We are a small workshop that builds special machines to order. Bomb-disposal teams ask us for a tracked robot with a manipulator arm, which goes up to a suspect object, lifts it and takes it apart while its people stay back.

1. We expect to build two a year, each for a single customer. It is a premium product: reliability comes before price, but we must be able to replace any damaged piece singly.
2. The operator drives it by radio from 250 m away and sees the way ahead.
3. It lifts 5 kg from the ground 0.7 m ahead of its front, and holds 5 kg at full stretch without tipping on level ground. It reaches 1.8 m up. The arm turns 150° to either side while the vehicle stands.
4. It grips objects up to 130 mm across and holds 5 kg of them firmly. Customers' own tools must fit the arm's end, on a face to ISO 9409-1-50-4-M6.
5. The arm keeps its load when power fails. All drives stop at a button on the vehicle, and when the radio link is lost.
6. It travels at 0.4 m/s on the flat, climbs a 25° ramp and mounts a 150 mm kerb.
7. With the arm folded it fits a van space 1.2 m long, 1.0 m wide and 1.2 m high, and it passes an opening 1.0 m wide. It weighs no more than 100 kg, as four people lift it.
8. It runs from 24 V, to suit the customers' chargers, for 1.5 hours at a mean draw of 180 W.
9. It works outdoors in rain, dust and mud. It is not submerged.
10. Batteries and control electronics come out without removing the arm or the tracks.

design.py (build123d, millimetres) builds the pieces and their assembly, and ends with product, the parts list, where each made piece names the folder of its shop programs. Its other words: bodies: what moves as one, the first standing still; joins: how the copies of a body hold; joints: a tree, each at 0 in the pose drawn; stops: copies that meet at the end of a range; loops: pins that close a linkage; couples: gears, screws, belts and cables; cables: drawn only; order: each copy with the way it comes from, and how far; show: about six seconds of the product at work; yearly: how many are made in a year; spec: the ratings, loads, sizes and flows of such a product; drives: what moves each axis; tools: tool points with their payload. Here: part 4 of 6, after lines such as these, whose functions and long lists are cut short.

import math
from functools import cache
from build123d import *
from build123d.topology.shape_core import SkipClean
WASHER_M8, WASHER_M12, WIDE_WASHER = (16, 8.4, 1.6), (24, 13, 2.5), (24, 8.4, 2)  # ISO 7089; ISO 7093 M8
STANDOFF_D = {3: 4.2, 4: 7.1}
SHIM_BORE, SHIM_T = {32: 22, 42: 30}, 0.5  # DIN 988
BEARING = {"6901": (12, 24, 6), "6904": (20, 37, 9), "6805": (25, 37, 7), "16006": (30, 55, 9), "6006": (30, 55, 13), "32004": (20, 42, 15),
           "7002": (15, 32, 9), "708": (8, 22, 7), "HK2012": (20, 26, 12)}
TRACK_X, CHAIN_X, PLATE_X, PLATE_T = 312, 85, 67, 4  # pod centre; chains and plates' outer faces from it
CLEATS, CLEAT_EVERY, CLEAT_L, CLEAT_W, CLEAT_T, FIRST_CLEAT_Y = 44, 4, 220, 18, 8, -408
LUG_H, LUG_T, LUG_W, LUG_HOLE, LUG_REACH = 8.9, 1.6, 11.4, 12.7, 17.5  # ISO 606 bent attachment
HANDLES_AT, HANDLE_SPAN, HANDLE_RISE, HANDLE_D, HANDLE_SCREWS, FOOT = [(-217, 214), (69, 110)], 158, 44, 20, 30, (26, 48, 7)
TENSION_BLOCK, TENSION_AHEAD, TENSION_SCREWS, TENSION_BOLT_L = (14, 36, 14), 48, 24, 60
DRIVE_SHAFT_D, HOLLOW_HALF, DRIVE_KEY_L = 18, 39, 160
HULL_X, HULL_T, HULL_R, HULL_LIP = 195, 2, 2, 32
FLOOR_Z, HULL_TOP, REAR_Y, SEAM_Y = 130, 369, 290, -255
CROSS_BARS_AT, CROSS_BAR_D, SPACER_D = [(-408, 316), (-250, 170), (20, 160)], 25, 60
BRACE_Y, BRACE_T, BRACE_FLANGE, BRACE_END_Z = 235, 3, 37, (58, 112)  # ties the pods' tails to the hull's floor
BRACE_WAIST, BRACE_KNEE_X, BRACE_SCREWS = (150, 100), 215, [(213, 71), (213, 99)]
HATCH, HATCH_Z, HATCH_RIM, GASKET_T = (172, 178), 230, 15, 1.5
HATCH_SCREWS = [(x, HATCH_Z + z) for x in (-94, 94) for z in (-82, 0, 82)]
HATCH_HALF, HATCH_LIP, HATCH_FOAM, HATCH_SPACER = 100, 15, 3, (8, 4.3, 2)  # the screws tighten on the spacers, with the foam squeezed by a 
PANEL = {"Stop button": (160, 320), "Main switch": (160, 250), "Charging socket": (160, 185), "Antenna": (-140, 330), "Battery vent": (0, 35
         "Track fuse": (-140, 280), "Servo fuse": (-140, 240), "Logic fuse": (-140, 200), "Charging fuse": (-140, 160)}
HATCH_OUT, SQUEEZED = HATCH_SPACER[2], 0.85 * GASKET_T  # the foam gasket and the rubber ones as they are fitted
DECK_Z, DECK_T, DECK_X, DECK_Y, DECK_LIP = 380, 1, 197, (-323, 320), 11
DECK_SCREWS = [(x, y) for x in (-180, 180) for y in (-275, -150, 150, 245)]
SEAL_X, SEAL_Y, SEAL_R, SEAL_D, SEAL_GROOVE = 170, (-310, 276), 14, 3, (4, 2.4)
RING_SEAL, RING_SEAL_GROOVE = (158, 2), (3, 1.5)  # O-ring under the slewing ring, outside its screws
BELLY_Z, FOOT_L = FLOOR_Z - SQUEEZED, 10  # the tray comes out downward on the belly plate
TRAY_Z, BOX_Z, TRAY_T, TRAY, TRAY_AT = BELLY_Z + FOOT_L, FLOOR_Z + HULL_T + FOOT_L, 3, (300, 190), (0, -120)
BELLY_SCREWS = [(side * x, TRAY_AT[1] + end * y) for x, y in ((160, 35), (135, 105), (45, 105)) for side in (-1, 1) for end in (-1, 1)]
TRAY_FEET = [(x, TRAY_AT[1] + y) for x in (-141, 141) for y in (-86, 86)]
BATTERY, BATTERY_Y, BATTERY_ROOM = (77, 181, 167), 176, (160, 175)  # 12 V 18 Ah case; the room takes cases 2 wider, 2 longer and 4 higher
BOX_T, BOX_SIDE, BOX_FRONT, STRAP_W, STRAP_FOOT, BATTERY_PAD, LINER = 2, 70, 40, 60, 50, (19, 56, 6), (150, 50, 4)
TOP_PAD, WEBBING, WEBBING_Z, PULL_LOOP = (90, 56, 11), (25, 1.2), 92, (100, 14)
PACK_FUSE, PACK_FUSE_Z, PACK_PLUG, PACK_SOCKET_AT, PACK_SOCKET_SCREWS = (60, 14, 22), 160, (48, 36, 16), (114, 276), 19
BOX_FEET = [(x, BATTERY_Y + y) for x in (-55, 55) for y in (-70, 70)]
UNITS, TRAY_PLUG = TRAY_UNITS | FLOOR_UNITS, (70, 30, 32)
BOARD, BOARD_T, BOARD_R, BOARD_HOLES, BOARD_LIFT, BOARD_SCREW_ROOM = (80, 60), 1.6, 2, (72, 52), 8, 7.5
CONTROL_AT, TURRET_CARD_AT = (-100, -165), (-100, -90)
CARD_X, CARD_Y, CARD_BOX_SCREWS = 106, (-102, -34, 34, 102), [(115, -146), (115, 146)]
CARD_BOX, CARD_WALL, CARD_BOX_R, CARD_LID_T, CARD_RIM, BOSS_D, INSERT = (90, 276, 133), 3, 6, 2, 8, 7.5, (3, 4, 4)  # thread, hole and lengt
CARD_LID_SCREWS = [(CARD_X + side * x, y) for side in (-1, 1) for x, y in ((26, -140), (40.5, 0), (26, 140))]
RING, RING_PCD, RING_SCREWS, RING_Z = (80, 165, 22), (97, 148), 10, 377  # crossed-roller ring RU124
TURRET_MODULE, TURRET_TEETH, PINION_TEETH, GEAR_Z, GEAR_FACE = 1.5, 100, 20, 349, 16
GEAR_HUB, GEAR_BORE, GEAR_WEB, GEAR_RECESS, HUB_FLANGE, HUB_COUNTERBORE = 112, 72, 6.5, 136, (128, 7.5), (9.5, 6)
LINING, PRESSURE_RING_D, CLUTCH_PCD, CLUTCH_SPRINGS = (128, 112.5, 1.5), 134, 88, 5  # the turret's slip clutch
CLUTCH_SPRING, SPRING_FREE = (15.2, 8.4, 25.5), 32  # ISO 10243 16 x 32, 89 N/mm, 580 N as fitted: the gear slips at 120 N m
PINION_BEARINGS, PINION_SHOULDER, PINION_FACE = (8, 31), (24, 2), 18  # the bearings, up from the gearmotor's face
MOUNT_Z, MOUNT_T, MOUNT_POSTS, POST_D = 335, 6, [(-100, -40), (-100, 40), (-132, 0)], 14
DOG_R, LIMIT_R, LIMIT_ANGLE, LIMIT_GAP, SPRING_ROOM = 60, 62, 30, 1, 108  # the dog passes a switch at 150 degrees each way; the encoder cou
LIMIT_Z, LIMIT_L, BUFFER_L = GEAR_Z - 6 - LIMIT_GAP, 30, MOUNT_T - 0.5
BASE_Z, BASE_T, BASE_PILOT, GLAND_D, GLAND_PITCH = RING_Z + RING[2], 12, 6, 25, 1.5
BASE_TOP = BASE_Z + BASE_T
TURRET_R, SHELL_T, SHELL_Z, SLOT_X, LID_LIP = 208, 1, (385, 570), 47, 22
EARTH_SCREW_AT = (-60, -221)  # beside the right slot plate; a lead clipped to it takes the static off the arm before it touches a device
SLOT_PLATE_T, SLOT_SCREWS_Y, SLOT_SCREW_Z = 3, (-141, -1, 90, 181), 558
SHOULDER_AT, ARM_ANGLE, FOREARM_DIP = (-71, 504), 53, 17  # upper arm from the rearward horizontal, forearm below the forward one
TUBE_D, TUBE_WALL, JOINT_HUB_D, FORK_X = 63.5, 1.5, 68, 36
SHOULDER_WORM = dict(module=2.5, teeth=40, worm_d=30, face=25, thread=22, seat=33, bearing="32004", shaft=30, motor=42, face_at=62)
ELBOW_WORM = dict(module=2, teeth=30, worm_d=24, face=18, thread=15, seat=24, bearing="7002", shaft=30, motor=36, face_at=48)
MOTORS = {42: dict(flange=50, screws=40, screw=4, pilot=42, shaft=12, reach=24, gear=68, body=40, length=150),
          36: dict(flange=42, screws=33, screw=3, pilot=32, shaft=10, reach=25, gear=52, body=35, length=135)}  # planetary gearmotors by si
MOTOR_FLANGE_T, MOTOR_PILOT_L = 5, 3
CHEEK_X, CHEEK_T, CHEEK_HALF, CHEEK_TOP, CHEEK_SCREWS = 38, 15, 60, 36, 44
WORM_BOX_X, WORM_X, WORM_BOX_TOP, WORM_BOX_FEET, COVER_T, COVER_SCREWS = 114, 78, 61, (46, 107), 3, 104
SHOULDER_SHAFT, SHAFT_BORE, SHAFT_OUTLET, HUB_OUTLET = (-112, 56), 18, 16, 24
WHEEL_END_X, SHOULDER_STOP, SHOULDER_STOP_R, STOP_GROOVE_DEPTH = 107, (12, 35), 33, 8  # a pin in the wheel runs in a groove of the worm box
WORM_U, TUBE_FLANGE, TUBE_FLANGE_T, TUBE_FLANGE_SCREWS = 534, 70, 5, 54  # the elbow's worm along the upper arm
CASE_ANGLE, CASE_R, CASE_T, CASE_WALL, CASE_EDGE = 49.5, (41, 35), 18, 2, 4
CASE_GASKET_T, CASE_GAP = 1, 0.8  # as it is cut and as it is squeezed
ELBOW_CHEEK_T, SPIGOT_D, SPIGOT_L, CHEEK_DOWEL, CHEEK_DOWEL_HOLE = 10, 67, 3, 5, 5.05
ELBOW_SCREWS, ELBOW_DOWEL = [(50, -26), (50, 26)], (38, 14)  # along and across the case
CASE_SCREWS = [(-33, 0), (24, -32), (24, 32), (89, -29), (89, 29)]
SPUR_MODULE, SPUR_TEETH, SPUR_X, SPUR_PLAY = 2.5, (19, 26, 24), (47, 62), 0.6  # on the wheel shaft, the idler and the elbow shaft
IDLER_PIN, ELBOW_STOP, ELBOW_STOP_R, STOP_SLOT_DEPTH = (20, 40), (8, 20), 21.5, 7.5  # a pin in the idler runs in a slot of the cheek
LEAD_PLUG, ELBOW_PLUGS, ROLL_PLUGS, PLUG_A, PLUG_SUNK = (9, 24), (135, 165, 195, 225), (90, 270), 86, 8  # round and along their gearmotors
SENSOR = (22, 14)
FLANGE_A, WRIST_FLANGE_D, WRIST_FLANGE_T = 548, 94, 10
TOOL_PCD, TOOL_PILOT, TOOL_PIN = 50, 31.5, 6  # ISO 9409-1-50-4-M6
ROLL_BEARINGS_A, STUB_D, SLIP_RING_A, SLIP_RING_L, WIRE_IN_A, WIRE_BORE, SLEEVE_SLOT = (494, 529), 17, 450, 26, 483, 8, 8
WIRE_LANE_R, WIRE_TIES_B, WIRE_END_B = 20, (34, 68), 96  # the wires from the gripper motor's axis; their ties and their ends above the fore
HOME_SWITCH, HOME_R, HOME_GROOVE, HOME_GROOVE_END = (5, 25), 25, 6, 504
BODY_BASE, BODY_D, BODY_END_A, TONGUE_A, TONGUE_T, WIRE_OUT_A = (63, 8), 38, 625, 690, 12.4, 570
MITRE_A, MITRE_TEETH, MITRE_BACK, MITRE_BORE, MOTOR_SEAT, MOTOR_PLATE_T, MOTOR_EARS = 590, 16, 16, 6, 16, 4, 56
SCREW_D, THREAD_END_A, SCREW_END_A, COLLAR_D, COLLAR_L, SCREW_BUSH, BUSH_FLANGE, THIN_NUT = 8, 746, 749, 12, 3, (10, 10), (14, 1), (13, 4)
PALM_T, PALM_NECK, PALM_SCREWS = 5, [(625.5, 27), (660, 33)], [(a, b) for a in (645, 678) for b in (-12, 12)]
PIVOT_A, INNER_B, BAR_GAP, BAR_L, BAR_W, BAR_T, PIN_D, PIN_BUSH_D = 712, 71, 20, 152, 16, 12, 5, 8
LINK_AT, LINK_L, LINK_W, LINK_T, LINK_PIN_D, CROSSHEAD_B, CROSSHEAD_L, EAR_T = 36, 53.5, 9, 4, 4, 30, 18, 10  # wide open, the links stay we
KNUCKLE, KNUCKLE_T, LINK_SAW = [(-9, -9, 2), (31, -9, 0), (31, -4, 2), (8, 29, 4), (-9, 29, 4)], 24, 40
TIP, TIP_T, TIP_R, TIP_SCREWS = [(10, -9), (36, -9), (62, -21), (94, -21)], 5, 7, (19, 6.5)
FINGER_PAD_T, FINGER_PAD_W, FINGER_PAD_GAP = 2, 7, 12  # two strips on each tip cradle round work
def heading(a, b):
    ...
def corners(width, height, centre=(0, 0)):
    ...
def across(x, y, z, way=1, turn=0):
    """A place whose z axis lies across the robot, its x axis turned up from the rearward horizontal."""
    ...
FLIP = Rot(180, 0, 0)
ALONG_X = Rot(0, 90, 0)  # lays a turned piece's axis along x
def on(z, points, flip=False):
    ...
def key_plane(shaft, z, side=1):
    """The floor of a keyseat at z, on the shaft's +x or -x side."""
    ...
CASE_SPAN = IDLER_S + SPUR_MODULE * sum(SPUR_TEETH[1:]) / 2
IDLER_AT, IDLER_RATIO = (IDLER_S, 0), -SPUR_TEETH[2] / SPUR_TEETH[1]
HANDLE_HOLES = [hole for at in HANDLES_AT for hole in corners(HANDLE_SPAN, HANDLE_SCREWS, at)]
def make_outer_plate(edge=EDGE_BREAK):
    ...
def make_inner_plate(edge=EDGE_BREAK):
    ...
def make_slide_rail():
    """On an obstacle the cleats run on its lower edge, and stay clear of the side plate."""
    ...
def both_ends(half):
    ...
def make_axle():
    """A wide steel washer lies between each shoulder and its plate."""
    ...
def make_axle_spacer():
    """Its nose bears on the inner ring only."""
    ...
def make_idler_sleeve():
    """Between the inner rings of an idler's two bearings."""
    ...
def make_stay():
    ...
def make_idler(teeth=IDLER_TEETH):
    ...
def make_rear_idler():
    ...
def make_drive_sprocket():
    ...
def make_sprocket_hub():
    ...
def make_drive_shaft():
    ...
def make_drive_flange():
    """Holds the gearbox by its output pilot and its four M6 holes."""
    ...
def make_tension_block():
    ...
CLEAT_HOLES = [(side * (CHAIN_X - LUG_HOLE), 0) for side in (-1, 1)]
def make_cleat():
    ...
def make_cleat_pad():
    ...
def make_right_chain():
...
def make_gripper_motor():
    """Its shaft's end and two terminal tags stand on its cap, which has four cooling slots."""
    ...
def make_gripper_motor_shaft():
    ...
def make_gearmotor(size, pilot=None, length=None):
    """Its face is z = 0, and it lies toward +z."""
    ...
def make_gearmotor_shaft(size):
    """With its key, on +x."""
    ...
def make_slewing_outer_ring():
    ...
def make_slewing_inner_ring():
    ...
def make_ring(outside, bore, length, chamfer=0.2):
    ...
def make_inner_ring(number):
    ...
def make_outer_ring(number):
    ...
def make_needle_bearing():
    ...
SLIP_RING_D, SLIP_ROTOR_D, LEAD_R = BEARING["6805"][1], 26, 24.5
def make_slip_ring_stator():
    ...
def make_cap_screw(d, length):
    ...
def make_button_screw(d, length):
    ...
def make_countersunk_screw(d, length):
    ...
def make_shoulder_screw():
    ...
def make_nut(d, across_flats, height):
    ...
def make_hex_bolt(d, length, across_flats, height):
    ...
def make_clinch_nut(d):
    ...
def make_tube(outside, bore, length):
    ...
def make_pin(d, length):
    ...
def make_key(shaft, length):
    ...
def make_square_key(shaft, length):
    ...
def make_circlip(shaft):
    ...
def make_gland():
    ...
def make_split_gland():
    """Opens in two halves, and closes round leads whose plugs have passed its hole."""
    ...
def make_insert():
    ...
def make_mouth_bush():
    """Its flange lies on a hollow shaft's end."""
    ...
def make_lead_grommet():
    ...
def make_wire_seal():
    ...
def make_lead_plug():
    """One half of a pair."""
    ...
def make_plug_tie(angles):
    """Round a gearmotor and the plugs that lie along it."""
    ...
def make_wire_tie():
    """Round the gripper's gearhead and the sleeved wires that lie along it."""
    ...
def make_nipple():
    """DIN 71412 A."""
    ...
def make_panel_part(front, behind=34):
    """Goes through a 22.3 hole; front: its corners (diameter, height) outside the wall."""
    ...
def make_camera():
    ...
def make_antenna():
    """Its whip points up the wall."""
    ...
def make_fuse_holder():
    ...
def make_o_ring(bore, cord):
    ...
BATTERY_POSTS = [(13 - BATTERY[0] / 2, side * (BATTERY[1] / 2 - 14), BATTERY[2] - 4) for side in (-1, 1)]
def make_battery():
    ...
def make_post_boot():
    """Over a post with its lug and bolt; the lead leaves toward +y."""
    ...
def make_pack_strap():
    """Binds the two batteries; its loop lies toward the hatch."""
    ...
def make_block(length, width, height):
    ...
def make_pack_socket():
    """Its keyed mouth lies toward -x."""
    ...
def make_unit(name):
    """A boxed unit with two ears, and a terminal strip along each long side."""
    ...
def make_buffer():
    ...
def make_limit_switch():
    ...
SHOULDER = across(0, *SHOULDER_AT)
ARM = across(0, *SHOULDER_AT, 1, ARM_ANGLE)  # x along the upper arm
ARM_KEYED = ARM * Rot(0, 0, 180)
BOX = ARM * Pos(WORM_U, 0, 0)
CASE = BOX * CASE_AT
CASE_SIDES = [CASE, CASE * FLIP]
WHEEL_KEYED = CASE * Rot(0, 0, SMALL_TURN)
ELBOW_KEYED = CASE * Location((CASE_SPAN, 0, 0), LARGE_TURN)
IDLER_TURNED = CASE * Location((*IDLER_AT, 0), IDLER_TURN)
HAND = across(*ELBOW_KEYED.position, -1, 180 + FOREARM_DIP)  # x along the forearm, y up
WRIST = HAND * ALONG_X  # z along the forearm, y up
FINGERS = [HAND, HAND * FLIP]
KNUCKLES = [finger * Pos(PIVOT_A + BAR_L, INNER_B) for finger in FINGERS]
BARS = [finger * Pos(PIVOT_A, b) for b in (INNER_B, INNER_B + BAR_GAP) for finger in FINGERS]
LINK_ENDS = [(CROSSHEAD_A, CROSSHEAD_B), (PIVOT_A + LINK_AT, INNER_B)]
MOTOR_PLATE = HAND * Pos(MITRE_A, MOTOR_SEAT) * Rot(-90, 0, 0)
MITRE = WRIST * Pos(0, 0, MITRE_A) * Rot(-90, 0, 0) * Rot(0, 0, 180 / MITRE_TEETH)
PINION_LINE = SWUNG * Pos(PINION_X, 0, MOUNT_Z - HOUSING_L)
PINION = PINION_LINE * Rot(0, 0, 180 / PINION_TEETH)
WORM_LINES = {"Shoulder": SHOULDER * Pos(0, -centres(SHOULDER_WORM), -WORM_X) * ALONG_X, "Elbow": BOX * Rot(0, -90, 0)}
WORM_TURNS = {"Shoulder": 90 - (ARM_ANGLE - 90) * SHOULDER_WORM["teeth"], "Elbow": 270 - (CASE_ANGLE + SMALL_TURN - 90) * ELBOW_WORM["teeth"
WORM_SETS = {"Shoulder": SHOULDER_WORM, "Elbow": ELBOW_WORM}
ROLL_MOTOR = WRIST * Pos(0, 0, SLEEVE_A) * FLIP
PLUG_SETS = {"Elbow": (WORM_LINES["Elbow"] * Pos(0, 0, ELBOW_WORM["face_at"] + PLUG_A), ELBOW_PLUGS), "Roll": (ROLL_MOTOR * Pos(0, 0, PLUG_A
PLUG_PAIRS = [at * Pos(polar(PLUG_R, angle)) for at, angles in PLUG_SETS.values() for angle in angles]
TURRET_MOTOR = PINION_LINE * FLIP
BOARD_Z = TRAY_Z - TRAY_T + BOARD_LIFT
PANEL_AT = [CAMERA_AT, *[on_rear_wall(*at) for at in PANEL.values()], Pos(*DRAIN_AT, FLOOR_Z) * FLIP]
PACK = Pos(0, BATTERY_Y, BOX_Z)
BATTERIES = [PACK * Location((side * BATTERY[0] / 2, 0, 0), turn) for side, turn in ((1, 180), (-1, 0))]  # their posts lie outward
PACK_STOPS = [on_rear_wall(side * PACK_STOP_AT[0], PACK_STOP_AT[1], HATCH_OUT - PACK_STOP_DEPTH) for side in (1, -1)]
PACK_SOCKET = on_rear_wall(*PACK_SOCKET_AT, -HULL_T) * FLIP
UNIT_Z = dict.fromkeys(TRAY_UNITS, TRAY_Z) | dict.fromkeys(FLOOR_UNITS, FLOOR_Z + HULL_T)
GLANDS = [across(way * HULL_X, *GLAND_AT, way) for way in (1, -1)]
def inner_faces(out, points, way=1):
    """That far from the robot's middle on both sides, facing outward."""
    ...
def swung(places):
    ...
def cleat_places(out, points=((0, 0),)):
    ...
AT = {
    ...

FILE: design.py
    "Cleat": cleat_places(LUG_H),
    "Cleat pad": cleat_places(LUG_H + CLEAT_T),
    "Cleat screw, thread lock": [at * FLIP for at in cleat_places(LUG_H - LUG_T, CLEAT_HOLES)],
    "Handle": inner_faces(TRACK_X + PLATE_X, HANDLES_AT),
    "Handle screw": inner_faces(TRACK_X + PLATE_X + FOOT[2], HANDLE_HOLES),
    # hull
    **{name: [Location()] for name in ("Hull floor", "Nose", "Left side", "Right side", "Left wall", "Right wall", "Left lid", "Right lid")},
    "Cross bar": [across(0, *at) for at in CROSS_BARS_AT],
    "Pod spacer": inner_faces(HULL_X, CROSS_BARS_AT),
    "Pod washer": inner_faces(POD_FACE + PLATE_T, CROSS_BARS_AT),
    "Pod screw": inner_faces(POD_FACE + PLATE_T + 2, CROSS_BARS_AT),
    "Tail brace": [Plane.XZ.offset(-BRACE_Y).location],
    "Brace washer": inner_faces(POD_FACE + PLATE_T, BRACE_SCREWS),
    "Brace screw": inner_faces(POD_FACE + PLATE_T + WIDE_WASHER[2], BRACE_SCREWS),
    "Brace nut": inner_faces(POD_FACE - BRACE_T, BRACE_SCREWS, -1),
    "Deck nut": on(HULL_TOP - HULL_T, DECK_SCREWS, True),
    "Hatch nut": [on_rear_wall(*at, -HULL_T) * FLIP for at in HATCH_SCREWS],
    "Hatch gasket": [on_rear_wall(0, HATCH_Z)],
    "Hatch": [on_rear_wall(0, HATCH_Z, HATCH_OUT)],
    "Hatch spacer": [on_rear_wall(*at) for at in HATCH_SCREWS],
    "Pack stop": PACK_STOPS,
    "Battery pad": [at * FLIP for at in PACK_STOPS],
    "Hatch screw": [on_rear_wall(*at, HATCH_OUT + HULL_T) for at in HATCH_SCREWS],
    "Camera": [CAMERA_AT],
    "Camera lens": [CAMERA_AT * Pos(0, 0, 0.5)],
    **{name: [on_rear_wall(*at)] for name, at in PANEL.items()},
    "Drain plug": PANEL_AT[-1:],
    "Panel nut": [at * Pos(0, 0, -HULL_T) * FLIP for at in PANEL_AT],
    "Cable gland": GLANDS,
    "Gland nut": [at * Pos(0, 0, -HULL_T) * FLIP for at in GLANDS],
    **{name: [PACK] for name in ("Battery box", "Battery strap")},
    "Battery liner": [PACK * across(side * BATTERY_ROOM[0] / 2, 0, BOX_SIDE / 2, -side) for side in (1, -1)],
    "Strap pad": [PACK * Pos(0, 0, BATTERY_ROOM[1]) * FLIP],
    "Battery": BATTERIES,
    "Post boot": [battery * Location(post, turn) for battery in BATTERIES for post, turn in zip(BATTERY_POSTS, (180, 0))],
    "Pack strap": [PACK * Pos(0, 0, WEBBING_Z)],
    "Pack fuse": [PACK * Pos(0, -BATTERY[1] / 2, PACK_FUSE_Z) * Rot(90, 0, 0)],
    "Pack socket": [PACK_SOCKET],
    "Pack plug": [PACK_SOCKET * Pos(-PACK_PLUG[0], 0)],
    "Pack socket screw": [on_rear_wall(*at) for at in PACK_SOCKET_HOLES],
    "Pack socket nut": [on_rear_wall(*at, -HULL_T - PACK_PLUG[2]) * FLIP for at in PACK_SOCKET_HOLES],
    "Belly nut": on(FLOOR_Z + HULL_T, BELLY_SCREWS),
    "Belly gasket": [Pos(0, 0, FLOOR_Z - GASKET_T)],
    "Belly plate": [Pos(0, 0, BELLY_Z - HULL_T)],
    "Belly screw": on(BELLY_Z - HULL_T, BELLY_SCREWS, True),

    "Electronics tray": [Pos(0, 0, TRAY_Z)],
    "Tray foot": on(TRAY_Z, TRAY_FEET, True) + on(BOX_Z, BOX_FEET, True),
    "Tray screw, thread lock": on(BELLY_Z - HULL_T, TRAY_FEET, True) + on(FLOOR_Z, BOX_FEET, True),
    "Unit nut": on(TRAY_Z - TRAY_T, UNIT_HOLES, True),
    **{name: [Pos(*at, UNIT_Z[name])] for name, (at, _) in UNITS.items()},
    "Tray plug": [Pos(*UNITS["Tray socket"][0], TRAY_Z + UNITS["Tray socket"][1][2] - 8)],
    "Floor unit screw": on(FLOOR_Z, FLOOR_UNIT_HOLES, True),
    "Floor unit nut": on(FLOOR_Z + HULL_T + 3, FLOOR_UNIT_HOLES),
    "Unit screw, thread lock": on(TRAY_Z + 3, UNIT_HOLES),
    "Control board": [Pos(*CONTROL_AT, BOARD_Z)],
    "Servo card": [Pos(*TURRET_CARD_AT, BOARD_Z), *[Pos(CARD_X, y, CARD_Z) for y in CARD_Y[::-1]]],
    "Board standoff": on(BOARD_Z - BOARD_LIFT, HULL_BOARD_HOLES),
    "Board screw": on(BOARD_Z + BOARD_T, HULL_BOARD_HOLES),
    "Deck frame": [Pos(0, 0, HULL_TOP)],
    "Deck seal": [Pos(0, 0, HULL_TOP + SEAL_GROOVE[1] / 2)],
    "Ring seal": [Pos(0, 0, RING_Z - RING_SEAL_GROOVE[1] / 2)],
    "Deck": [Pos(0, 0, DECK_Z)],
    "Deck screw": on(DECK_Z, DECK_SCREWS),
    # turret
    "Slewing outer ring": [Pos(0, 0, RING_Z)],
    "Slewing inner ring": [Pos(0, 0, RING_Z)],
    "Outer ring screw": on(BASE_Z - 5.4, RING_OUTER_SCREWS),
    "Inner ring screw": on(GEAR_Z + SPIGOT_Z + HUB_COUNTERBORE[1], RING_INNER_SCREWS, True),
    **{name: [Pos(0, 0, GEAR_Z)] for name in ("Turret gear", "Clutch hub", "Pressure ring")},
    "Clutch lining": [Pos(0, 0, GEAR_Z + z) for z in (GEAR_FACE, WEB_Z - LINING_T)],
    "Clutch spring": on(GEAR_Z, CLUTCH_SCREWS, True),
    "Clutch screw, thread lock": on(GEAR_Z - CLUTCH_SPRING[2], CLUTCH_SCREWS, True),
    "Stop dog": on(GEAR_Z, [DOG_AT], True),
    "Turret pinion": [PINION],
    "Pinion housing": [PINION_LINE],
    "Pinion bearing inner ring": [PINION_LINE * Pos(0, 0, z) for z in PINION_BEARINGS],
    "Pinion bearing outer ring": [PINION_LINE * Pos(0, 0, z) for z in PINION_BEARINGS],
    "Pinion circlip": [PINION * Pos(0, 0, PINION_BEARINGS[0]) * FLIP],
    "Turret gearmotor": [TURRET_MOTOR],
    "Turret gearmotor shaft": [PINION * FLIP],
    "Turret motor screw": [TURRET_MOTOR * at for at in on(MOTOR_FLANGE_T, motor_holes(42))],
    "Turret motor plate": [SWUNG * Pos(0, 0, MOUNT_Z)],
    "Motor post": swung(on(MOUNT_Z + MOUNT_T, MOUNT_POSTS)),
    "Motor post screw": swung(on(MOUNT_Z, MOUNT_POSTS, True)),
    "Turret buffer": swung(on(MOUNT_Z + MOUNT_T, [(-DOG_R, 0)])),
    "Limit switch": swung(on(LIMIT_Z, LIMITS_AT)),
    "Switch nut": swung(on(MOUNT_Z, LIMITS_AT, True)),
    "Turret base": [Pos(0, 0, BASE_Z)],
    "Earth screw": on(BASE_TOP, [EARTH_SCREW_AT]),
    "Turret gland": [Pos(0, 0, BASE_TOP)],
    "Shell screw, thread lock": LEFT_FOOT + RIGHT_FOOT,
    "Left slot plate": [across(SLOT_X + SHELL_T, 0, 0)],
    "Right slot plate": [across(-SLOT_X - SHELL_T - SLOT_PLATE_T, 0, 0)],
    "Slot plate screw": [across(side * SLOT_X, *at, -side) for side in (1, -1) for at in slot_screws(side)],
    "Slot plate nut": [across(side * (SLOT_X + SHELL_T + SLOT_PLATE_T), *at, side) for side in (1, -1) for at in slot_screws(side)],
    "Card box": [Location()],
    "Card insert": on(CARD_Z, CARD_HOLES) + on(CARD_BOX_TOP, CARD_LID_SCREWS),
    "Card screw": on(CARD_Z + BOARD_T, CARD_HOLES),
    "Card gasket": [Pos(0, 0, CARD_BOX_TOP + SQUEEZED - GASKET_T)],
    "Card lid": [Pos(0, 0, CARD_BOX_TOP + SQUEEZED)],
    "Card lid screw": on(CARD_BOX_TOP + SQUEEZED + CARD_LID_T, CARD_LID_SCREWS),
    "Shaft collar": [across(CARD_BOX_X[0], *SHOULDER_AT, -1)],
    "Lead grommet": [ARM * Pos(0, 0, CARD_BOX_X[0] + CARD_WALL)],
    "Card gland": BOX_GLANDS,
    "Card gland nut": [at * Pos(0, 0, -CARD_WALL) * FLIP for at in BOX_GLANDS],
    "Card box screw": on(BASE_TOP + CARD_EAR_T, CARD_BOX_SCREWS),
    # shoulder
    "Shoulder cheek": [SHOULDER * Pos(0, 0, CHEEK_X)],
    "Worm box": [SHOULDER],
    "Shoulder foot screw": on(BASE_Z + FOOT_COUNTERBORE[1], CHEEK_FEET + BOX_FEET_AT, True),
    "Worm box cover": [SHOULDER * Pos(0, 0, -WORM_BOX_X) * FLIP],
    "Cover screw": [SHOULDER * at for at in on(-WORM_BOX_X - COVER_T, corners(COVER_SCREWS, COVER_SCREWS), True)],
    "Shoulder bearing inner ring": [SHOULDER * end for end in both_ends(CHEEK_X)],
    "Shoulder bearing outer ring": [SHOULDER * end for end in both_ends(CHEEK_X)],
    "Shoulder shaft": [ARM_KEYED],
    "Shoulder hub": [ARM_KEYED],
    "Shoulder hub key": [ARM_KEYED * key_plane(SHOULDER_WORM["shaft"], SHOULDER_HUB_KEY[0]).location],
    "Shoulder wheel key": [ARM_KEYED * key_plane(SHOULDER_WORM["shaft"], SHOULDER_WHEEL_KEY[0], side).location for side in (1, -1)],
    "Shoulder wheel": [ARM_KEYED * Pos(0, 0, -WORM_X)],
    "Shoulder stop pin": [ARM_KEYED * Pos(*SHOULDER_STOP_AT, SHOULDER_STOP_Z - WORM_X)],
    "Shaft circlip": [ARM * Pos(0, 0, SHOULDER_BEARING_X), ARM * Pos(0, 0, -WHEEL_END_X) * Rot(0, 0, 90) * FLIP, ELBOW_KEYED * Pos(0, 0, -ELBOW_BEARING_X) * FLIP],
    "Angle sensor": [SHOULDER * Pos(0, 0, SHOULDER_SHAFT[0] - MAGNET_OUT - 1) * FLIP, CASE * Pos(0, 0, CASE_WALL - CASE_OUT)],
    "Sensor magnet": [ARM * Pos(0, 0, SHOULDER_SHAFT[0] - MAGNET_OUT), CASE * Pos(0, 0, -CHEEK_OUT - MAGNET_OUT)],
    "Mouth bush": [ARM * Pos(0, 0, SHOULDER_SHAFT[1]), ELBOW_KEYED * Pos(0, 0, ELBOW_SHAFT_END) * FLIP],
    "Grease nipple": [SHOULDER * SHOULDER_NIPPLE, BOX * ELBOW_NIPPLE],
    "Upper tube": [ARM],
    "Tube flange": [ARM * Pos(ELBOW_BOX_U, 0, 0) * ALONG_X],
    "Tube flange screw": [ARM * Pos(ELBOW_BOX_U - TUBE_FLANGE_T, 0, 0) * Rot(0, -90, 0) * Pos(at) for at in corners(TUBE_FLANGE_SCREWS, TUBE_FLANGE_SCREWS)],
    # elbow
    "Elbow box": [BOX],
    "Elbow cheek": [side * Pos(0, 0, FORK_X) for side in CASE_SIDES],
    "Cheek screw": [side * at for side in CASE_SIDES for at in on(CHEEK_OUT - FOOT_COUNTERBORE[1], ELBOW_SCREWS)],
    "Cheek dowel": [CASE_SIDES[1] * Pos(*ELBOW_DOWEL, FORK_X - 8)],
    "Case gasket": [side * Pos(0, 0, CHEEK_OUT) for side in CASE_SIDES],
    "Elbow case": [side * Pos(0, 0, CHEEK_OUT + CASE_GAP) for side in CASE_SIDES],
    "Case screw": [side * at for side in CASE_SIDES for at in on(CASE_OUT, CASE_SCREWS)],
    "Elbow bearing inner ring": [side * Pos(s, 0, FORK_X) for s in (0, CASE_SPAN) for side in CASE_SIDES],
    "Elbow bearing outer ring": [side * Pos(s, 0, FORK_X) for s in (0, CASE_SPAN) for side in CASE_SIDES],
    **{name: [WHEEL_KEYED] for name in ("Wheel shaft", "Elbow wheel", "Wheel spacer")},
    **{name: [ELBOW_KEYED] for name in ("Elbow shaft", "Elbow hub", "Hub plug")},
    "Elbow wheel key": [WHEEL_KEYED * key_plane(ELBOW_WORM["shaft"], WHEEL_KEY[0]).location],
    "Elbow hub key": [ELBOW_KEYED * key_plane(ELBOW_WORM["shaft"], HUB_KEY[0], side).location for side in (1, -1)],
    "Elbow idler": [IDLER_TURNED],
    "Needle bearing": [IDLER_TURNED * Pos(0, 0, (sum(SPUR_X) - BEARING["HK2012"][2]) / 2)],
    "Elbow stop pin": [IDLER_TURNED * Pos(*ELBOW_STOP_AT, ELBOW_STOP_Z)],
    "Idler pin": [CASE * Pos(*IDLER_AT, IDLER_PIN_Z)],
    "Lead plug": PLUG_PAIRS,
    "Lead socket": [at * FLIP for at in PLUG_PAIRS],
    "Motor plug": [at * Pos(0, 0, MOTORS[36]["length"] - PLUG_A - PLUG_SUNK) for at, _ in PLUG_SETS.values()],
    **{f"{joint} plug tie": [at] for joint, (at, _) in PLUG_SETS.items()},
    # forearm and wrist
    "Forearm tube": [HAND],
    **{name: [WRIST] for name in ("Wrist housing", "Wrist flange", "Gripper body", "Lead screw")},
    "Wrist screw": [WRIST * at for at in WRIST_SCREWS],
    "Roll circlip": [WRIST * Pos(0, 0, ROLL_BEARINGS_A[0]) * FLIP],
    "Home switch": [WRIST * Pos(0, -HOME_R, RECESS_A) * FLIP],
    "Home magnet": [WRIST * Pos(0, -HOME_R, RECESS_A + 1)],
    "Wire seal": [WRIST * Pos(0, 0, PILOT_FLOOR_A), WRIST * Pos(BODY_D / 2, 0, WIRE_OUT_A) * ALONG_X],
    "Roll bearing inner ring": [WRIST * Pos(0, 0, a) for a in ROLL_BEARINGS_A],
    "Roll bearing outer ring": [WRIST * Pos(0, 0, a) for a in ROLL_BEARINGS_A],
    "Slip ring stator": [WRIST * Pos(0, 0, SLIP_RING_A)],
    "Slip ring rotor": [WRIST * Pos(0, 0, SLIP_RING_A)],
    "Roll gearmotor": [ROLL_MOTOR],
    "Roll gearmotor shaft": [ROLL_MOTOR],
    "Roll motor screw": [ROLL_MOTOR * at for at in on(MOTOR_FLANGE_T, motor_holes(36))],
    # gripper
    "Tool screw": [WRIST * at for at in on(FLANGE_A + BODY_BASE[1], TOOL_SCREWS)],
    "Tool dowel": [WRIST * Pos(*TOOL_PIN_AT, FLANGE_A - 9)],
    "Rim screw": [WRIST * at for at in on(FLANGE_A, RIM_SCREWS)],
    "Screw bearing inner ring": [WRIST * Pos(0, 0, SCREW_BEARING_A)],
    "Screw bearing outer ring": [WRIST * Pos(0, 0, SCREW_BEARING_A)],
    "Screw bush": [WRIST * Pos(0, 0, TONGUE_A)],
    "Screw nut, thread lock": [WRIST * Pos(0, 0, a) for a in (THRUST_NUT_A, STOP_NUT_A)],
    "Mitre gear": [WRIST * Pos(0, 0, MITRE_A), MITRE],
    "Gripper motor plate": [MOTOR_PLATE],
    "Gripper gearhead": [MOTOR_PLATE * Pos(0, 0, MOTOR_PLATE_T)],
    "Gripper motor": [MOTOR_PLATE * Pos(0, 0, MOTOR_PLATE_T)],
    "Gripper motor shaft": [MITRE],
    "Gearhead screw": [MOTOR_PLATE * at for at in on(0, GRIP_MOTOR_SCREWS, True)],
    "Motor plate screw": [MOTOR_PLATE * at for at in on(MOTOR_PLATE_T, EAR_HOLES)],
    "Wire tie": [MOTOR_PLATE * Pos(0, 0, b - MOTOR_SEAT) for b in WIRE_TIES_B],
    "Palm plate": [finger * Pos(0, 0, TONGUE_T / 2) for finger in FINGERS],
    "Palm screw": [finger * at for finger in FINGERS for at in on(TONGUE_T / 2 + PALM_T, PALM_SCREWS)],
    "Inner bar": BARS[:2],
    "Outer bar": BARS[2:],
    "Bar bush": [bar * Pos(a, 0, -BAR_T / 2) for bar in BARS for a in (0, BAR_L)],
    "Palm pin": [bar * Pos(0, 0, -11) for bar in BARS],
    "Knuckle pin": [bar * Pos(BAR_L, 0, -KNUCKLE_T / 2) for bar in BARS],
    "Crosshead": [HAND * Pos(CROSSHEAD_A, 0)],
    "Finger link": [finger * Location((*LINK_ENDS[0], 0), heading(*LINK_ENDS)) for finger in FINGERS],
    "Crosshead pin": [finger * Pos(*LINK_ENDS[0], -EAR_T / 2) for finger in FINGERS],
    "Link pin": [finger * Pos(*LINK_ENDS[1], -BAR_T / 2) for finger in FINGERS],
    "Knuckle": KNUCKLES,
    "Fingertip": KNUCKLES,
    "Finger pad": [knuckle * Pos(TIP[-1][0] - FINGER_PAD_W / 2 - back, TIP[-1][1] - TIP_T) * Rot(90, 0, 0)
                   for knuckle in KNUCKLES for back in (0, FINGER_PAD_W + FINGER_PAD_GAP)],
    "Fingertip screw": [knuckle * at * Pos(0, 0, TIP_T) for knuckle in KNUCKLES for at in TIP_HOLES],
}
for joint, gear in WORM_SETS.items():
    line, turned = WORM_LINES[joint], WORM_LINES[joint] * Rot(0, 0, WORM_TURNS[joint])
    AT |= {f"{joint} worm": [turned],
           f"{joint} worm ring": [line],
           f"{joint} worm shim": [line * Pos(0, 0, clip_face(gear) - SHIM_T)],
           f"{joint} worm circlip": [line * Pos(0, 0, clip_face(gear))],
           f"{joint} worm bearing inner ring": [line * end for end in both_ends(gear["seat"])],
           f"{joint} worm bearing outer ring": [line * end for end in both_ends(gear["seat"])],
           f"{joint} gearmotor": [line * Pos(0, 0, gear["face_at"])],
           f"{joint} gearmotor shaft": [turned * Pos(0, 0, gear["face_at"])],
           f"{joint} motor screw": [line * at for at in on(gear["face_at"] + MOTOR_FLANGE_T, motor_holes(gear["motor"]))]}

# Thread and length. Every screw is set with medium thread lock; those that shake most say so in their names.
CAP_SCREWS = {"Tension block screw": (5, 20), "Gearbox screw": (6, 40), "Pod screw": (10, 25), "Outer ring screw": (5, 25),
              "Inner ring screw": (5, 45), "Stop dog": (6, 6), "Turret motor screw": (4, 40), "Motor post screw": (6, 40),
              "Shoulder foot screw": (6, 16), "Cover screw": (4, 10), "Tube flange screw": (5, 16), "Cheek screw": (6, 12),
              "Roll motor screw": (3, 12), "Tool screw": (6, 16), "Motor plate screw": (3, 8), "Shoulder motor screw": (4, 16),
              "Elbow motor screw": (3, 12), "Brace screw": (8, 20), "Earth screw": (8, 12)}
BUTTON_SCREWS = {"Axle screw, thread lock": (8, 16), "Stay screw, thread lock": (6, 12), "Hub screw, thread lock": (8, 16),
                 "Tray screw, thread lock": (4, 8), "Unit screw, thread lock": (4, 8), "Sprocket screw, thread lock": (6, 12),
                 "Cleat screw, thread lock": (4, 8), "Shell screw, thread lock": (4, 8), "Handle screw": (5, 16), "Hatch screw": (4, 8),
                 "Belly screw": (4, 8), "Board screw": (3, 8), "Deck screw": (6, 20), "Slot plate screw": (3, 8), "Card box screw": (4, 12),
                 "Case screw": (3, 25), "Wrist screw": (4, 8), "Palm screw": (4, 10), "Fingertip screw": (4, 12),
                 "Rail screw, thread lock": (5, 20), "Pack socket screw": (3, 22), "Floor unit screw": (4, 10), "Card screw": (3, 6), "Card lid screw": (3, 8),
                 "Rim screw": (3, 8)}


def placed(name, piece):
    return [piece.moved(at) for at in AT[name]]


if __name__ == "__main__":
    assembly = Compound(children=[
        *placed("Outer plate", make_outer_plate()),  # Outer plate
        *placed("Inner plate", make_inner_plate()),  # Inner plate
        *placed("Axle", make_axle()),  # Axle
        *placed("Plate washer", make_tube(*WASHER_M12)),  # Plate washer
        *placed("Axle spacer", make_axle_spacer()),  # Axle spacer
        *placed("Axle washer", make_tube(*WASHER_M8)),  # Axle washer
        *placed("Axle screw, thread lock", make_button_screw(*BUTTON_SCREWS["Axle screw, thread lock"])),  # Axle screw, thread lock
        *placed("Idler bearing inner ring", make_inner_ring("6901")),  # Idler bearing inner ring
        *placed("Idler bearing outer ring", make_outer_ring("6901")),  # Idler bearing outer ring
        *placed("Idler sleeve", make_idler_sleeve()),  # Idler sleeve
        *placed("Idler", make_idler()),  # Idler
        *placed("Rear idler", make_rear_idler()),  # Rear idler
        *placed("Stay", make_stay()),  # Stay
        *placed("Stay screw, thread lock", make_button_screw(*BUTTON_SCREWS["Stay screw, thread lock"])),  # Stay screw, thread lock
        *placed("Slide rail", make_slide_rail()),  # Slide rail
        *placed("Rail screw, thread lock", make_button_screw(*BUTTON_SCREWS["Rail screw, thread lock"])),  # Rail screw, thread lock
        *placed("Rail nut", make_nut(5, 8, 4.7)),  # Rail nut
        *placed("Tension block", make_tension_block()),  # Tension block
        *placed("Plate nut", make_clinch_nut(5)),  # Plate nut
        *placed("Tension block screw", make_cap_screw(*CAP_SCREWS["Tension block screw"])),  # Tension block screw
        *placed("Tension screw", make_hex_bolt(6, TENSION_BOLT_L, 10, 4)),  # Tension screw
        *placed("Tension nut", make_nut(6, 10, 5.2)),  # Tension nut
        *placed("Track gearbox", make_track_gearbox()),  # Track gearbox
        *placed("Track gearbox cap", make_gearbox_cap()),  # Track gearbox cap
        *placed("Track motor", make_track_motor()),  # Track motor
        *placed("Track gearbox output", make_gearbox_output()),  # Track gearbox output
        *placed("Drive flange", make_drive_flange()),  # Drive flange
        *placed("Gearbox screw", make_cap_screw(*CAP_SCREWS["Gearbox screw"])),  # Gearbox screw
        *placed("Drive shaft", make_drive_shaft()),  # Drive shaft
        *placed("Drive key", make_key(DRIVE_SHAFT_D, DRIVE_KEY_L)),  # Drive key
        *placed("Sprocket hub", make_sprocket_hub()),  # Sprocket hub
        *placed("Drive sprocket", make_drive_sprocket()),  # Drive sprocket
        *placed("Sprocket screw, thread lock", make_button_screw(*BUTTON_SCREWS["Sprocket screw, thread lock"])),  # Sprocket screw, thread lock
        *placed("Hub washer", make_tube(*WIDE_WASHER)),  # Hub washer
        *placed("Hub screw, thread lock", make_button_screw(*BUTTON_SCREWS["Hub screw, thread lock"])),  # Hub screw, thread lock
        *placed("Left chain", make_left_chain()),  # Left chain
        *placed("Right chain", make_right_chain()),  # Right chain
        *placed("Cleat", make_cleat()),  # Cleat
        *placed("Cleat pad", make_cleat_pad()),  # Cleat pad
        *placed("Cleat screw, thread lock", make_button_screw(*BUTTON_SCREWS["Cleat screw, thread lock"])),  # Cleat screw, thread lock
        *placed("Handle", make_handle()),  # Handle
        *placed("Handle screw", make_button_screw(*BUTTON_SCREWS["Handle screw"])),  # Handle screw
        *placed("Hull floor", make_hull_floor()),  # Hull floor
        *placed("Nose", make_nose()),  # Nose
        *placed("Left side", make_left_side()),  # Left side
        *placed("Right side", make_right_side()),  # Right side
        *placed("Left wall", make_left_wall()),  # Left wall
        *placed("Right wall", make_right_wall()),  # Right wall
        *placed("Left lid", make_left_lid()),  # Left lid
        *placed("Right lid", make_right_lid()),  # Right lid
        *placed("Cross bar", make_cross_bar()),  # Cross bar
        *placed("Pod spacer", make_pod_spacer()),  # Pod spacer
        *placed("Pod washer", make_tube(20, 10.5, 2)),  # Pod washer
        *placed("Pod screw", make_cap_screw(*CAP_SCREWS["Pod screw"])),  # Pod screw
        *placed("Tail brace", make_tail_brace()),  # Tail brace
        *placed("Brace washer", make_tube(*WIDE_WASHER)),  # Brace washer
        *placed("Brace screw", make_cap_screw(*CAP_SCREWS["Brace screw"])),  # Brace screw
        *placed("Brace nut", make_nut(8, 13, 9.2)),  # Brace nut
        *placed("Deck nut", make_clinch_nut(6)),  # Deck nut
        *placed("Hatch nut", make_clinch_nut(4)),  # Hatch nut
        *placed("Hatch gasket", make_hatch_gasket()),  # Hatch gasket
        *placed("Hatch", make_hatch()),  # Hatch
        *placed("Hatch spacer", make_tube(*HATCH_SPACER)),  # Hatch spacer
        *placed("Pack stop", make_pack_stop()),  # Pack stop
        *placed("Battery pad", make_battery_pad()),  # Battery pad
        *placed("Hatch screw", make_button_screw(*BUTTON_SCREWS["Hatch screw"])),  # Hatch screw
        *placed("Camera", make_camera()),  # Camera
        *placed("Camera lens", make_ring(20, 0, 1)),  # Camera lens
        *placed("Stop button", make_panel_part([(29, 0), (29, 12), (20, 12), (20, 20), (40, 20), (40, 32, 4), (0, 32)])),  # Stop button
        *placed("Antenna", make_antenna()),  # Antenna
        *placed("Main switch", make_panel_part([(30, 0), (30, 8, 1), (22, 8), (22, 22, 2), (0, 22)])),  # Main switch
        *placed("Charging socket", make_panel_part([(30, 0), (30, 4), (24, 4), (24, 14, 1), (0, 14)])),  # Charging socket
        *placed("Battery vent", make_panel_part([(28, 0), (28, 6, 1), (0, 6)], 20)),  # Battery vent
        *placed("Track fuse", make_fuse_holder()),  # Track fuse
        *placed("Servo fuse", make_fuse_holder()),  # Servo fuse
        *placed("Logic fuse", make_fuse_holder()),  # Logic fuse
        *placed("Charging fuse", make_fuse_holder()),  # Charging fuse
        *placed("Drain plug", make_panel_part([(28, 0), (28, 5, 1), (0, 5)], 20)),  # Drain plug
        *placed("Panel nut", make_nut(22, 27, 5)),  # Panel nut
        *placed("Cable gland", make_gland()),  # Cable gland
        *placed("Gland nut", make_nut(16, 24, 8)),  # Gland nut
        *placed("Battery box", make_battery_box()),  # Battery box
        *placed("Battery strap", make_battery_strap()),  # Battery strap
        *placed("Battery liner", make_battery_liner()),  # Battery liner
        *placed("Strap pad", make_strap_pad()),  # Strap pad
        *placed("Battery", make_battery()),  # Battery
        *placed("Post boot", make_post_boot()),  # Post boot
        *placed("Pack strap", make_pack_strap()),  # Pack strap
        *placed("Pack fuse", make_block(*PACK_FUSE)),  # Pack fuse
        *placed("Pack socket", make_pack_socket()),  # Pack socket
        *placed("Pack plug", make_block(*PACK_PLUG)),  # Pack plug
        *placed("Pack socket screw", make_button_screw(*BUTTON_SCREWS["Pack socket screw"])),  # Pack socket screw
        *placed("Pack socket nut", make_nut(3, 5.5, 2.4)),  # Pack socket nut
        *placed("Electronics tray", make_electronics_tray()),  # Electronics tray
        *placed("Tray foot", make_tube(STANDOFF_D[4], 4, FOOT_L)),  # Tray foot
        *placed("Unit nut", make_clinch_nut(4)),  # Unit nut
        *placed("Belly nut", make_clinch_nut(4)),  # Belly nut
        *placed("Belly gasket", make_belly_gasket()),  # Belly gasket
        *placed("Belly plate", make_belly_plate()),  # Belly plate
        *placed("Belly screw", make_button_screw(*BUTTON_SCREWS["Belly screw"])),  # Belly screw
        *placed("Tray screw, thread lock", make_button_screw(*BUTTON_SCREWS["Tray screw, thread lock"])),  # Tray screw, thread lock
        *placed("Track driver", make_unit("Track driver")),  # Track driver
        *placed("Radio", make_unit("Radio")),  # Radio
        *placed("Contactor", make_unit("Contactor")),  # Contactor
        *placed("Junction block", make_unit("Junction block")),  # Junction block
        *placed("Tray socket", make_unit("Tray socket")),  # Tray socket
        *placed("Tray plug", make_block(*TRAY_PLUG)),  # Tray plug
        *placed("Floor unit screw", make_button_screw(*BUTTON_SCREWS["Floor unit screw"])),  # Floor unit screw
        *placed("Floor unit nut", make_nut(4, 7, 3.2)),  # Floor unit nut
        *placed("Unit screw, thread lock", make_button_screw(*BUTTON_SCREWS["Unit screw, thread lock"])),  # Unit screw, thread lock
        *placed("Control board", make_control_board()),  # Control board

        *placed("Servo card", make_servo_card()),  # Servo card
        *placed("Board standoff", make_tube(STANDOFF_D[3], 3, BOARD_LIFT)),  # Board standoff
        *placed("Board screw", make_button_screw(*BUTTON_SCREWS["Board screw"])),  # Board screw
        *placed("Deck frame", make_deck_frame()),  # Deck frame
        *placed("Deck seal", make_deck_seal()),  # Deck seal
        *placed("Ring seal", make_o_ring(*RING_SEAL)),  # Ring seal
        *placed("Deck", make_deck()),  # Deck
        *placed("Deck screw", make_button_screw(*BUTTON_SCREWS["Deck screw"])),  # Deck screw
        *placed("Slewing outer ring", make_slewing_outer_ring()),  # Slewing outer ring
        *placed("Slewing inner ring", make_slewing_inner_ring()),  # Slewing inner ring
        *placed("Outer ring screw", make_cap_screw(*CAP_SCREWS["Outer ring screw"])),  # Outer ring screw
        *placed("Inner ring screw", make_cap_screw(*CAP_SCREWS["Inner ring screw"])),  # Inner ring screw
        *placed("Turret gear", make_turret_gear()),  # Turret gear
        *placed("Clutch hub", make_clutch_hub()),  # Clutch hub
        *placed("Pressure ring", make_pressure_ring()),  # Pressure ring
        *placed("Clutch lining", make_tube(*LINING)),  # Clutch lining
        *placed("Clutch spring", make_tube(*CLUTCH_SPRING)),  # Clutch spring
        *placed("Clutch screw, thread lock", make_shoulder_screw()),  # Clutch screw, thread lock
        *placed("Stop dog", make_cap_screw(*CAP_SCREWS["Stop dog"])),  # Stop dog
        *placed("Turret pinion", make_turret_pinion()),  # Turret pinion
        *placed("Pinion housing", make_pinion_housing()),  # Pinion housing
        *placed("Pinion bearing inner ring", make_inner_ring("6904")),  # Pinion bearing inner ring
        *placed("Pinion bearing outer ring", make_outer_ring("6904")),  # Pinion bearing outer ring
        *placed("Pinion circlip", make_circlip(20)),  # Pinion circlip
        *placed("Turret gearmotor", make_gearmotor(42)),  # Turret gearmotor
        *placed("Turret gearmotor shaft", make_gearmotor_shaft(42)),  # Turret gearmotor shaft
        *placed("Turret motor screw", make_cap_screw(*CAP_SCREWS["Turret motor screw"])),  # Turret motor screw
        *placed("Turret motor plate", make_turret_motor_plate()),  # Turret motor plate
        *placed("Motor post", make_motor_post()),  # Motor post
        *placed("Motor post screw", make_cap_screw(*CAP_SCREWS["Motor post screw"])),  # Motor post screw
        *placed("Turret buffer", make_buffer()),  # Turret buffer
        *placed("Limit switch", make_limit_switch()),  # Limit switch
        *placed("Switch nut", make_nut(8, 13, 4)),  # Switch nut
        *placed("Turret base", make_turret_base()),  # Turret base
        *placed("Earth screw", make_cap_screw(*CAP_SCREWS["Earth screw"])),  # Earth screw
        *placed("Turret gland", make_split_gland()),  # Turret gland
        *placed("Shell screw, thread lock", make_button_screw(*BUTTON_SCREWS["Shell screw, thread lock"])),  # Shell screw, thread lock
        *placed("Left slot plate", make_left_slot_plate()),  # Left slot plate
        *placed("Right slot plate", make_right_slot_plate()),  # Right slot plate
        *placed("Slot plate screw", make_button_screw(*BUTTON_SCREWS["Slot plate screw"])),  # Slot plate screw
        *placed("Slot plate nut", make_nut(3, 5.5, 2.4)),  # Slot plate nut
        *placed("Card box", make_card_box()),  # Card box
        *placed("Card insert", make_insert()),  # Card insert
        *placed("Card screw", make_button_screw(*BUTTON_SCREWS["Card screw"])),  # Card screw
        *placed("Card gasket", make_card_gasket()),  # Card gasket
        *placed("Card lid", make_card_lid()),  # Card lid
        *placed("Card lid screw", make_button_screw(*BUTTON_SCREWS["Card lid screw"])),  # Card lid screw
        *placed("Shaft collar", make_shaft_collar()),  # Shaft collar
        *placed("Lead grommet", make_lead_grommet()),  # Lead grommet
        *placed("Card gland", make_split_gland()),  # Card gland
        *placed("Card gland nut", make_nut(GLAND_D, 30, 5)),  # Card gland nut
        *placed("Card box screw", make_button_screw(*BUTTON_SCREWS["Card box screw"])),  # Card box screw
        *placed("Shoulder cheek", make_shoulder_cheek()),  # Shoulder cheek
        *placed("Worm box", make_worm_box()),  # Worm box
        *placed("Shoulder foot screw", make_cap_screw(*CAP_SCREWS["Shoulder foot screw"])),  # Shoulder foot screw
        *placed("Worm box cover", make_worm_box_cover()),  # Worm box cover
        *placed("Cover screw", make_cap_screw(*CAP_SCREWS["Cover screw"])),  # Cover screw
        *placed("Shoulder bearing inner ring", make_inner_ring("6006")),  # Shoulder bearing inner ring
        *placed("Shoulder bearing outer ring", make_outer_ring("6006")),  # Shoulder bearing outer ring
        *placed("Shoulder shaft", make_shoulder_shaft()),  # Shoulder shaft
        *placed("Shoulder hub", make_shoulder_hub()),  # Shoulder hub
        *placed("Shoulder hub key", make_key(30, SHOULDER_HUB_KEY[1])),  # Shoulder hub key
        *placed("Shoulder wheel key", make_square_key(30, SHOULDER_WHEEL_KEY[1])),  # Shoulder wheel key
        *placed("Shoulder wheel", make_shoulder_wheel()),  # Shoulder wheel
        *placed("Shoulder stop pin", make_pin(*SHOULDER_STOP)),  # Shoulder stop pin
        *placed("Mouth bush", make_mouth_bush()),  # Mouth bush
        *placed("Grease nipple", make_nipple()),  # Grease nipple
        *placed("Angle sensor", make_ring(SENSOR[0], 0, SENSOR[1], 1)),  # Angle sensor
        *placed("Sensor magnet", make_ring(MAGNET[0], 0, MAGNET[1])),  # Sensor magnet
        *placed("Upper tube", make_upper_tube()),  # Upper tube
        *placed("Tube flange", make_tube_flange()),  # Tube flange
        *placed("Tube flange screw", make_cap_screw(*CAP_SCREWS["Tube flange screw"])),  # Tube flange screw
        *placed("Elbow box", make_elbow_box()),  # Elbow box
        *placed("Elbow cheek", make_elbow_cheek()),  # Elbow cheek
        *placed("Cheek screw", make_cap_screw(*CAP_SCREWS["Cheek screw"])),  # Cheek screw
        *placed("Cheek dowel", make_pin(CHEEK_DOWEL, 16)),  # Cheek dowel
        *placed("Elbow case", make_elbow_case()),  # Elbow case
        *placed("Case gasket", make_case_gasket()),  # Case gasket
        *placed("Case screw", make_button_screw(*BUTTON_SCREWS["Case screw"])),  # Case screw
        *placed("Elbow bearing inner ring", make_inner_ring("16006")),  # Elbow bearing inner ring
        *placed("Elbow bearing outer ring", make_outer_ring("16006")),  # Elbow bearing outer ring
        *placed("Wheel shaft", make_wheel_shaft()),  # Wheel shaft
        *placed("Elbow wheel", make_elbow_wheel()),  # Elbow wheel
        *placed("Wheel spacer", make_wheel_spacer()),  # Wheel spacer
        *placed("Elbow shaft", make_elbow_shaft()),  # Elbow shaft
        *placed("Elbow hub", make_elbow_hub()),  # Elbow hub
        *placed("Hub plug", make_hub_plug()),  # Hub plug
        *placed("Elbow idler", make_elbow_idler()),  # Elbow idler
        *placed("Needle bearing", make_needle_bearing()),  # Needle bearing
        *placed("Idler pin", make_pin(*IDLER_PIN)),  # Idler pin
        *placed("Elbow stop pin", make_pin(*ELBOW_STOP)),  # Elbow stop pin
        *placed("Elbow wheel key", make_key(30, WHEEL_KEY[1])),  # Elbow wheel key
        *placed("Elbow hub key", make_square_key(30, HUB_KEY[1])),  # Elbow hub key
        *placed("Shaft circlip", make_circlip(30)),  # Shaft circlip
        *placed("Roll circlip", make_circlip(25)),  # Roll circlip
        *placed("Lead plug", make_lead_plug()),  # Lead plug
        *placed("Lead socket", make_lead_plug()),  # Lead socket
        *placed("Motor plug", make_lead_plug()),  # Motor plug
        *placed("Elbow plug tie", make_plug_tie(ELBOW_PLUGS)),  # Elbow plug tie
        *placed("Roll plug tie", make_plug_tie(ROLL_PLUGS)),  # Roll plug tie
        *placed("Home switch", make_ring(HOME_SWITCH[0], 0, HOME_SWITCH[1])),  # Home switch
        *placed("Home magnet", make_ring(MAGNET[0], 0, MAGNET[1])),  # Home magnet
        *placed("Wire seal", make_wire_seal()),  # Wire seal
        *placed("Forearm tube", make_forearm_tube()),  # Forearm tube
        *placed("Wrist housing", make_wrist_housing()),  # Wrist housing
        *placed("Wrist flange", make_wrist_flange()),  # Wrist flange
        *placed("Gripper body", make_gripper_body()),  # Gripper body
        *placed("Lead screw", make_lead_screw()),  # Lead screw
        *placed("Wrist screw", make_button_screw(*BUTTON_SCREWS["Wrist screw"])),  # Wrist screw
        *placed("Roll bearing inner ring", make_inner_ring("6805")),  # Roll bearing inner ring
        *placed("Roll bearing outer ring", make_outer_ring("6805")),  # Roll bearing outer ring
        *placed("Slip ring stator", make_slip_ring_stator()),  # Slip ring stator
        *placed("Slip ring rotor", make_ring(SLIP_ROTOR_D, STUB_D, SLIP_RING_L)),  # Slip ring rotor
        *placed("Roll gearmotor", make_gearmotor(36, SLIP_RING_D)),  # Roll gearmotor
        *placed("Roll gearmotor shaft", make_gearmotor_shaft(36)),  # Roll gearmotor shaft
        *placed("Roll motor screw", make_cap_screw(*CAP_SCREWS["Roll motor screw"])),  # Roll motor screw
        *placed("Tool screw", make_cap_screw(*CAP_SCREWS["Tool screw"])),  # Tool screw
        *placed("Tool dowel", make_pin(TOOL_PIN, 16)),  # Tool dowel
        *placed("Rim screw", make_button_screw(*BUTTON_SCREWS["Rim screw"])),  # Rim screw
        *placed("Screw bearing inner ring", make_inner_ring("708")),  # Screw bearing inner ring
        *placed("Screw bearing outer ring", make_outer_ring("708")),  # Screw bearing outer ring
        *placed("Screw bush", make_screw_bush()),  # Screw bush
        *placed("Screw nut, thread lock", make_nut(SCREW_D, *THIN_NUT)),  # Screw nut, thread lock
        *placed("Mitre gear", make_mitre_gear()),  # Mitre gear
        *placed("Gripper motor plate", make_gripper_motor_plate()),  # Gripper motor plate
        *placed("Gripper gearhead", make_gripper_gearhead()),  # Gripper gearhead
        *placed("Gripper motor", make_gripper_motor()),  # Gripper motor
        *placed("Gripper motor shaft", make_gripper_motor_shaft()),  # Gripper motor shaft
        *placed("Gearhead screw", make_countersunk_screw(3, 8)),  # Gearhead screw
        *placed("Motor plate screw", make_cap_screw(*CAP_SCREWS["Motor plate screw"])),  # Motor plate screw
        *placed("Wire tie", make_wire_tie()),  # Wire tie
        *placed("Palm plate", make_palm_plate()),  # Palm plate
        *placed("Palm screw", make_button_screw(*BUTTON_SCREWS["Palm screw"])),  # Palm screw
        *placed("Inner bar", make_inner_bar()),  # Inner bar
        *placed("Outer bar", make_outer_bar()),  # Outer bar
        *placed("Bar bush", make_ring(PIN_BUSH_D, PIN_D + 0.03, BAR_T)),  # Bar bush
        *placed("Palm pin", make_pin(PIN_D, 22)),  # Palm pin
        *placed("Knuckle pin", make_pin(PIN_D, KNUCKLE_T)),  # Knuckle pin
        *placed("Crosshead", make_crosshead()),  # Crosshead
        *placed("Finger link", make_finger_link()),  # Finger link
        *placed("Link pin", make_pin(LINK_PIN_D, BAR_T)),  # Link pin
        *placed("Crosshead pin", make_pin(LINK_PIN_D, EAR_T)),  # Crosshead pin
        *placed("Knuckle", make_knuckle()),  # Knuckle
        *placed("Fingertip", make_fingertip()),  # Fingertip
        *placed("Finger pad", make_finger_pad()),  # Finger pad
        *placed("Fingertip screw", make_button_screw(*BUTTON_SCREWS["Fingertip screw"])),  # Fingertip screw
        *placed("Shoulder worm", make_shoulder_worm()),  # Shoulder worm
        *placed("Shoulder worm ring", make_shoulder_worm_ring()),  # Shoulder worm ring
        *placed("Shoulder worm shim", make_shim(SHOULDER_WORM)),  # Shoulder worm shim
        *placed("Shoulder worm circlip", make_bore_clip(SHOULDER_WORM)),  # Shoulder worm circlip
        *placed("Shoulder worm bearing inner ring", make_inner_ring("32004")),  # Shoulder worm bearing inner ring
        *placed("Shoulder worm bearing outer ring", make_outer_ring("32004")),  # Shoulder worm bearing outer ring
        *placed("Shoulder gearmotor", make_gearmotor(42)),  # Shoulder gearmotor
        *placed("Shoulder gearmotor shaft", make_gearmotor_shaft(42)),  # Shoulder gearmotor shaft
        *placed("Shoulder motor screw", make_cap_screw(*CAP_SCREWS["Shoulder motor screw"])),  # Shoulder motor screw
        *placed("Elbow worm", make_elbow_worm()),  # Elbow worm
        *placed("Elbow worm ring", make_elbow_worm_ring()),  # Elbow worm ring
        *placed("Elbow worm shim", make_shim(ELBOW_WORM)),  # Elbow worm shim
        *placed("Elbow worm circlip", make_bore_clip(ELBOW_WORM)),  # Elbow worm circlip
        *placed("Elbow worm bearing inner ring", make_inner_ring("7002")),  # Elbow worm bearing inner ring
        *placed("Elbow worm bearing outer ring", make_outer_ring("7002")),  # Elbow worm bearing outer ring
        *placed("Elbow gearmotor", make_gearmotor(36)),  # Elbow gearmotor
        *placed("Elbow gearmotor shaft", make_gearmotor_shaft(36)),  # Elbow gearmotor shaft
        *placed("Elbow motor screw", make_cap_screw(*CAP_SCREWS["Elbow motor screw"])),  # Elbow motor screw
    ])


# ================================================================ pieces
ALU, ALU_SHEET, STEEL, STAINLESS, C45, CRMO = ("aluminium 6061-T6", "aluminium 5052-H32", "mild steel S235", "stainless steel 304", "steel C45",
                                               "alloy steel 42CrMo4")
GREY, BRIGHT, BLACK, WHITE = "#8a9090 paint", "aluminium", "blackened steel", "#eeeeea paint"
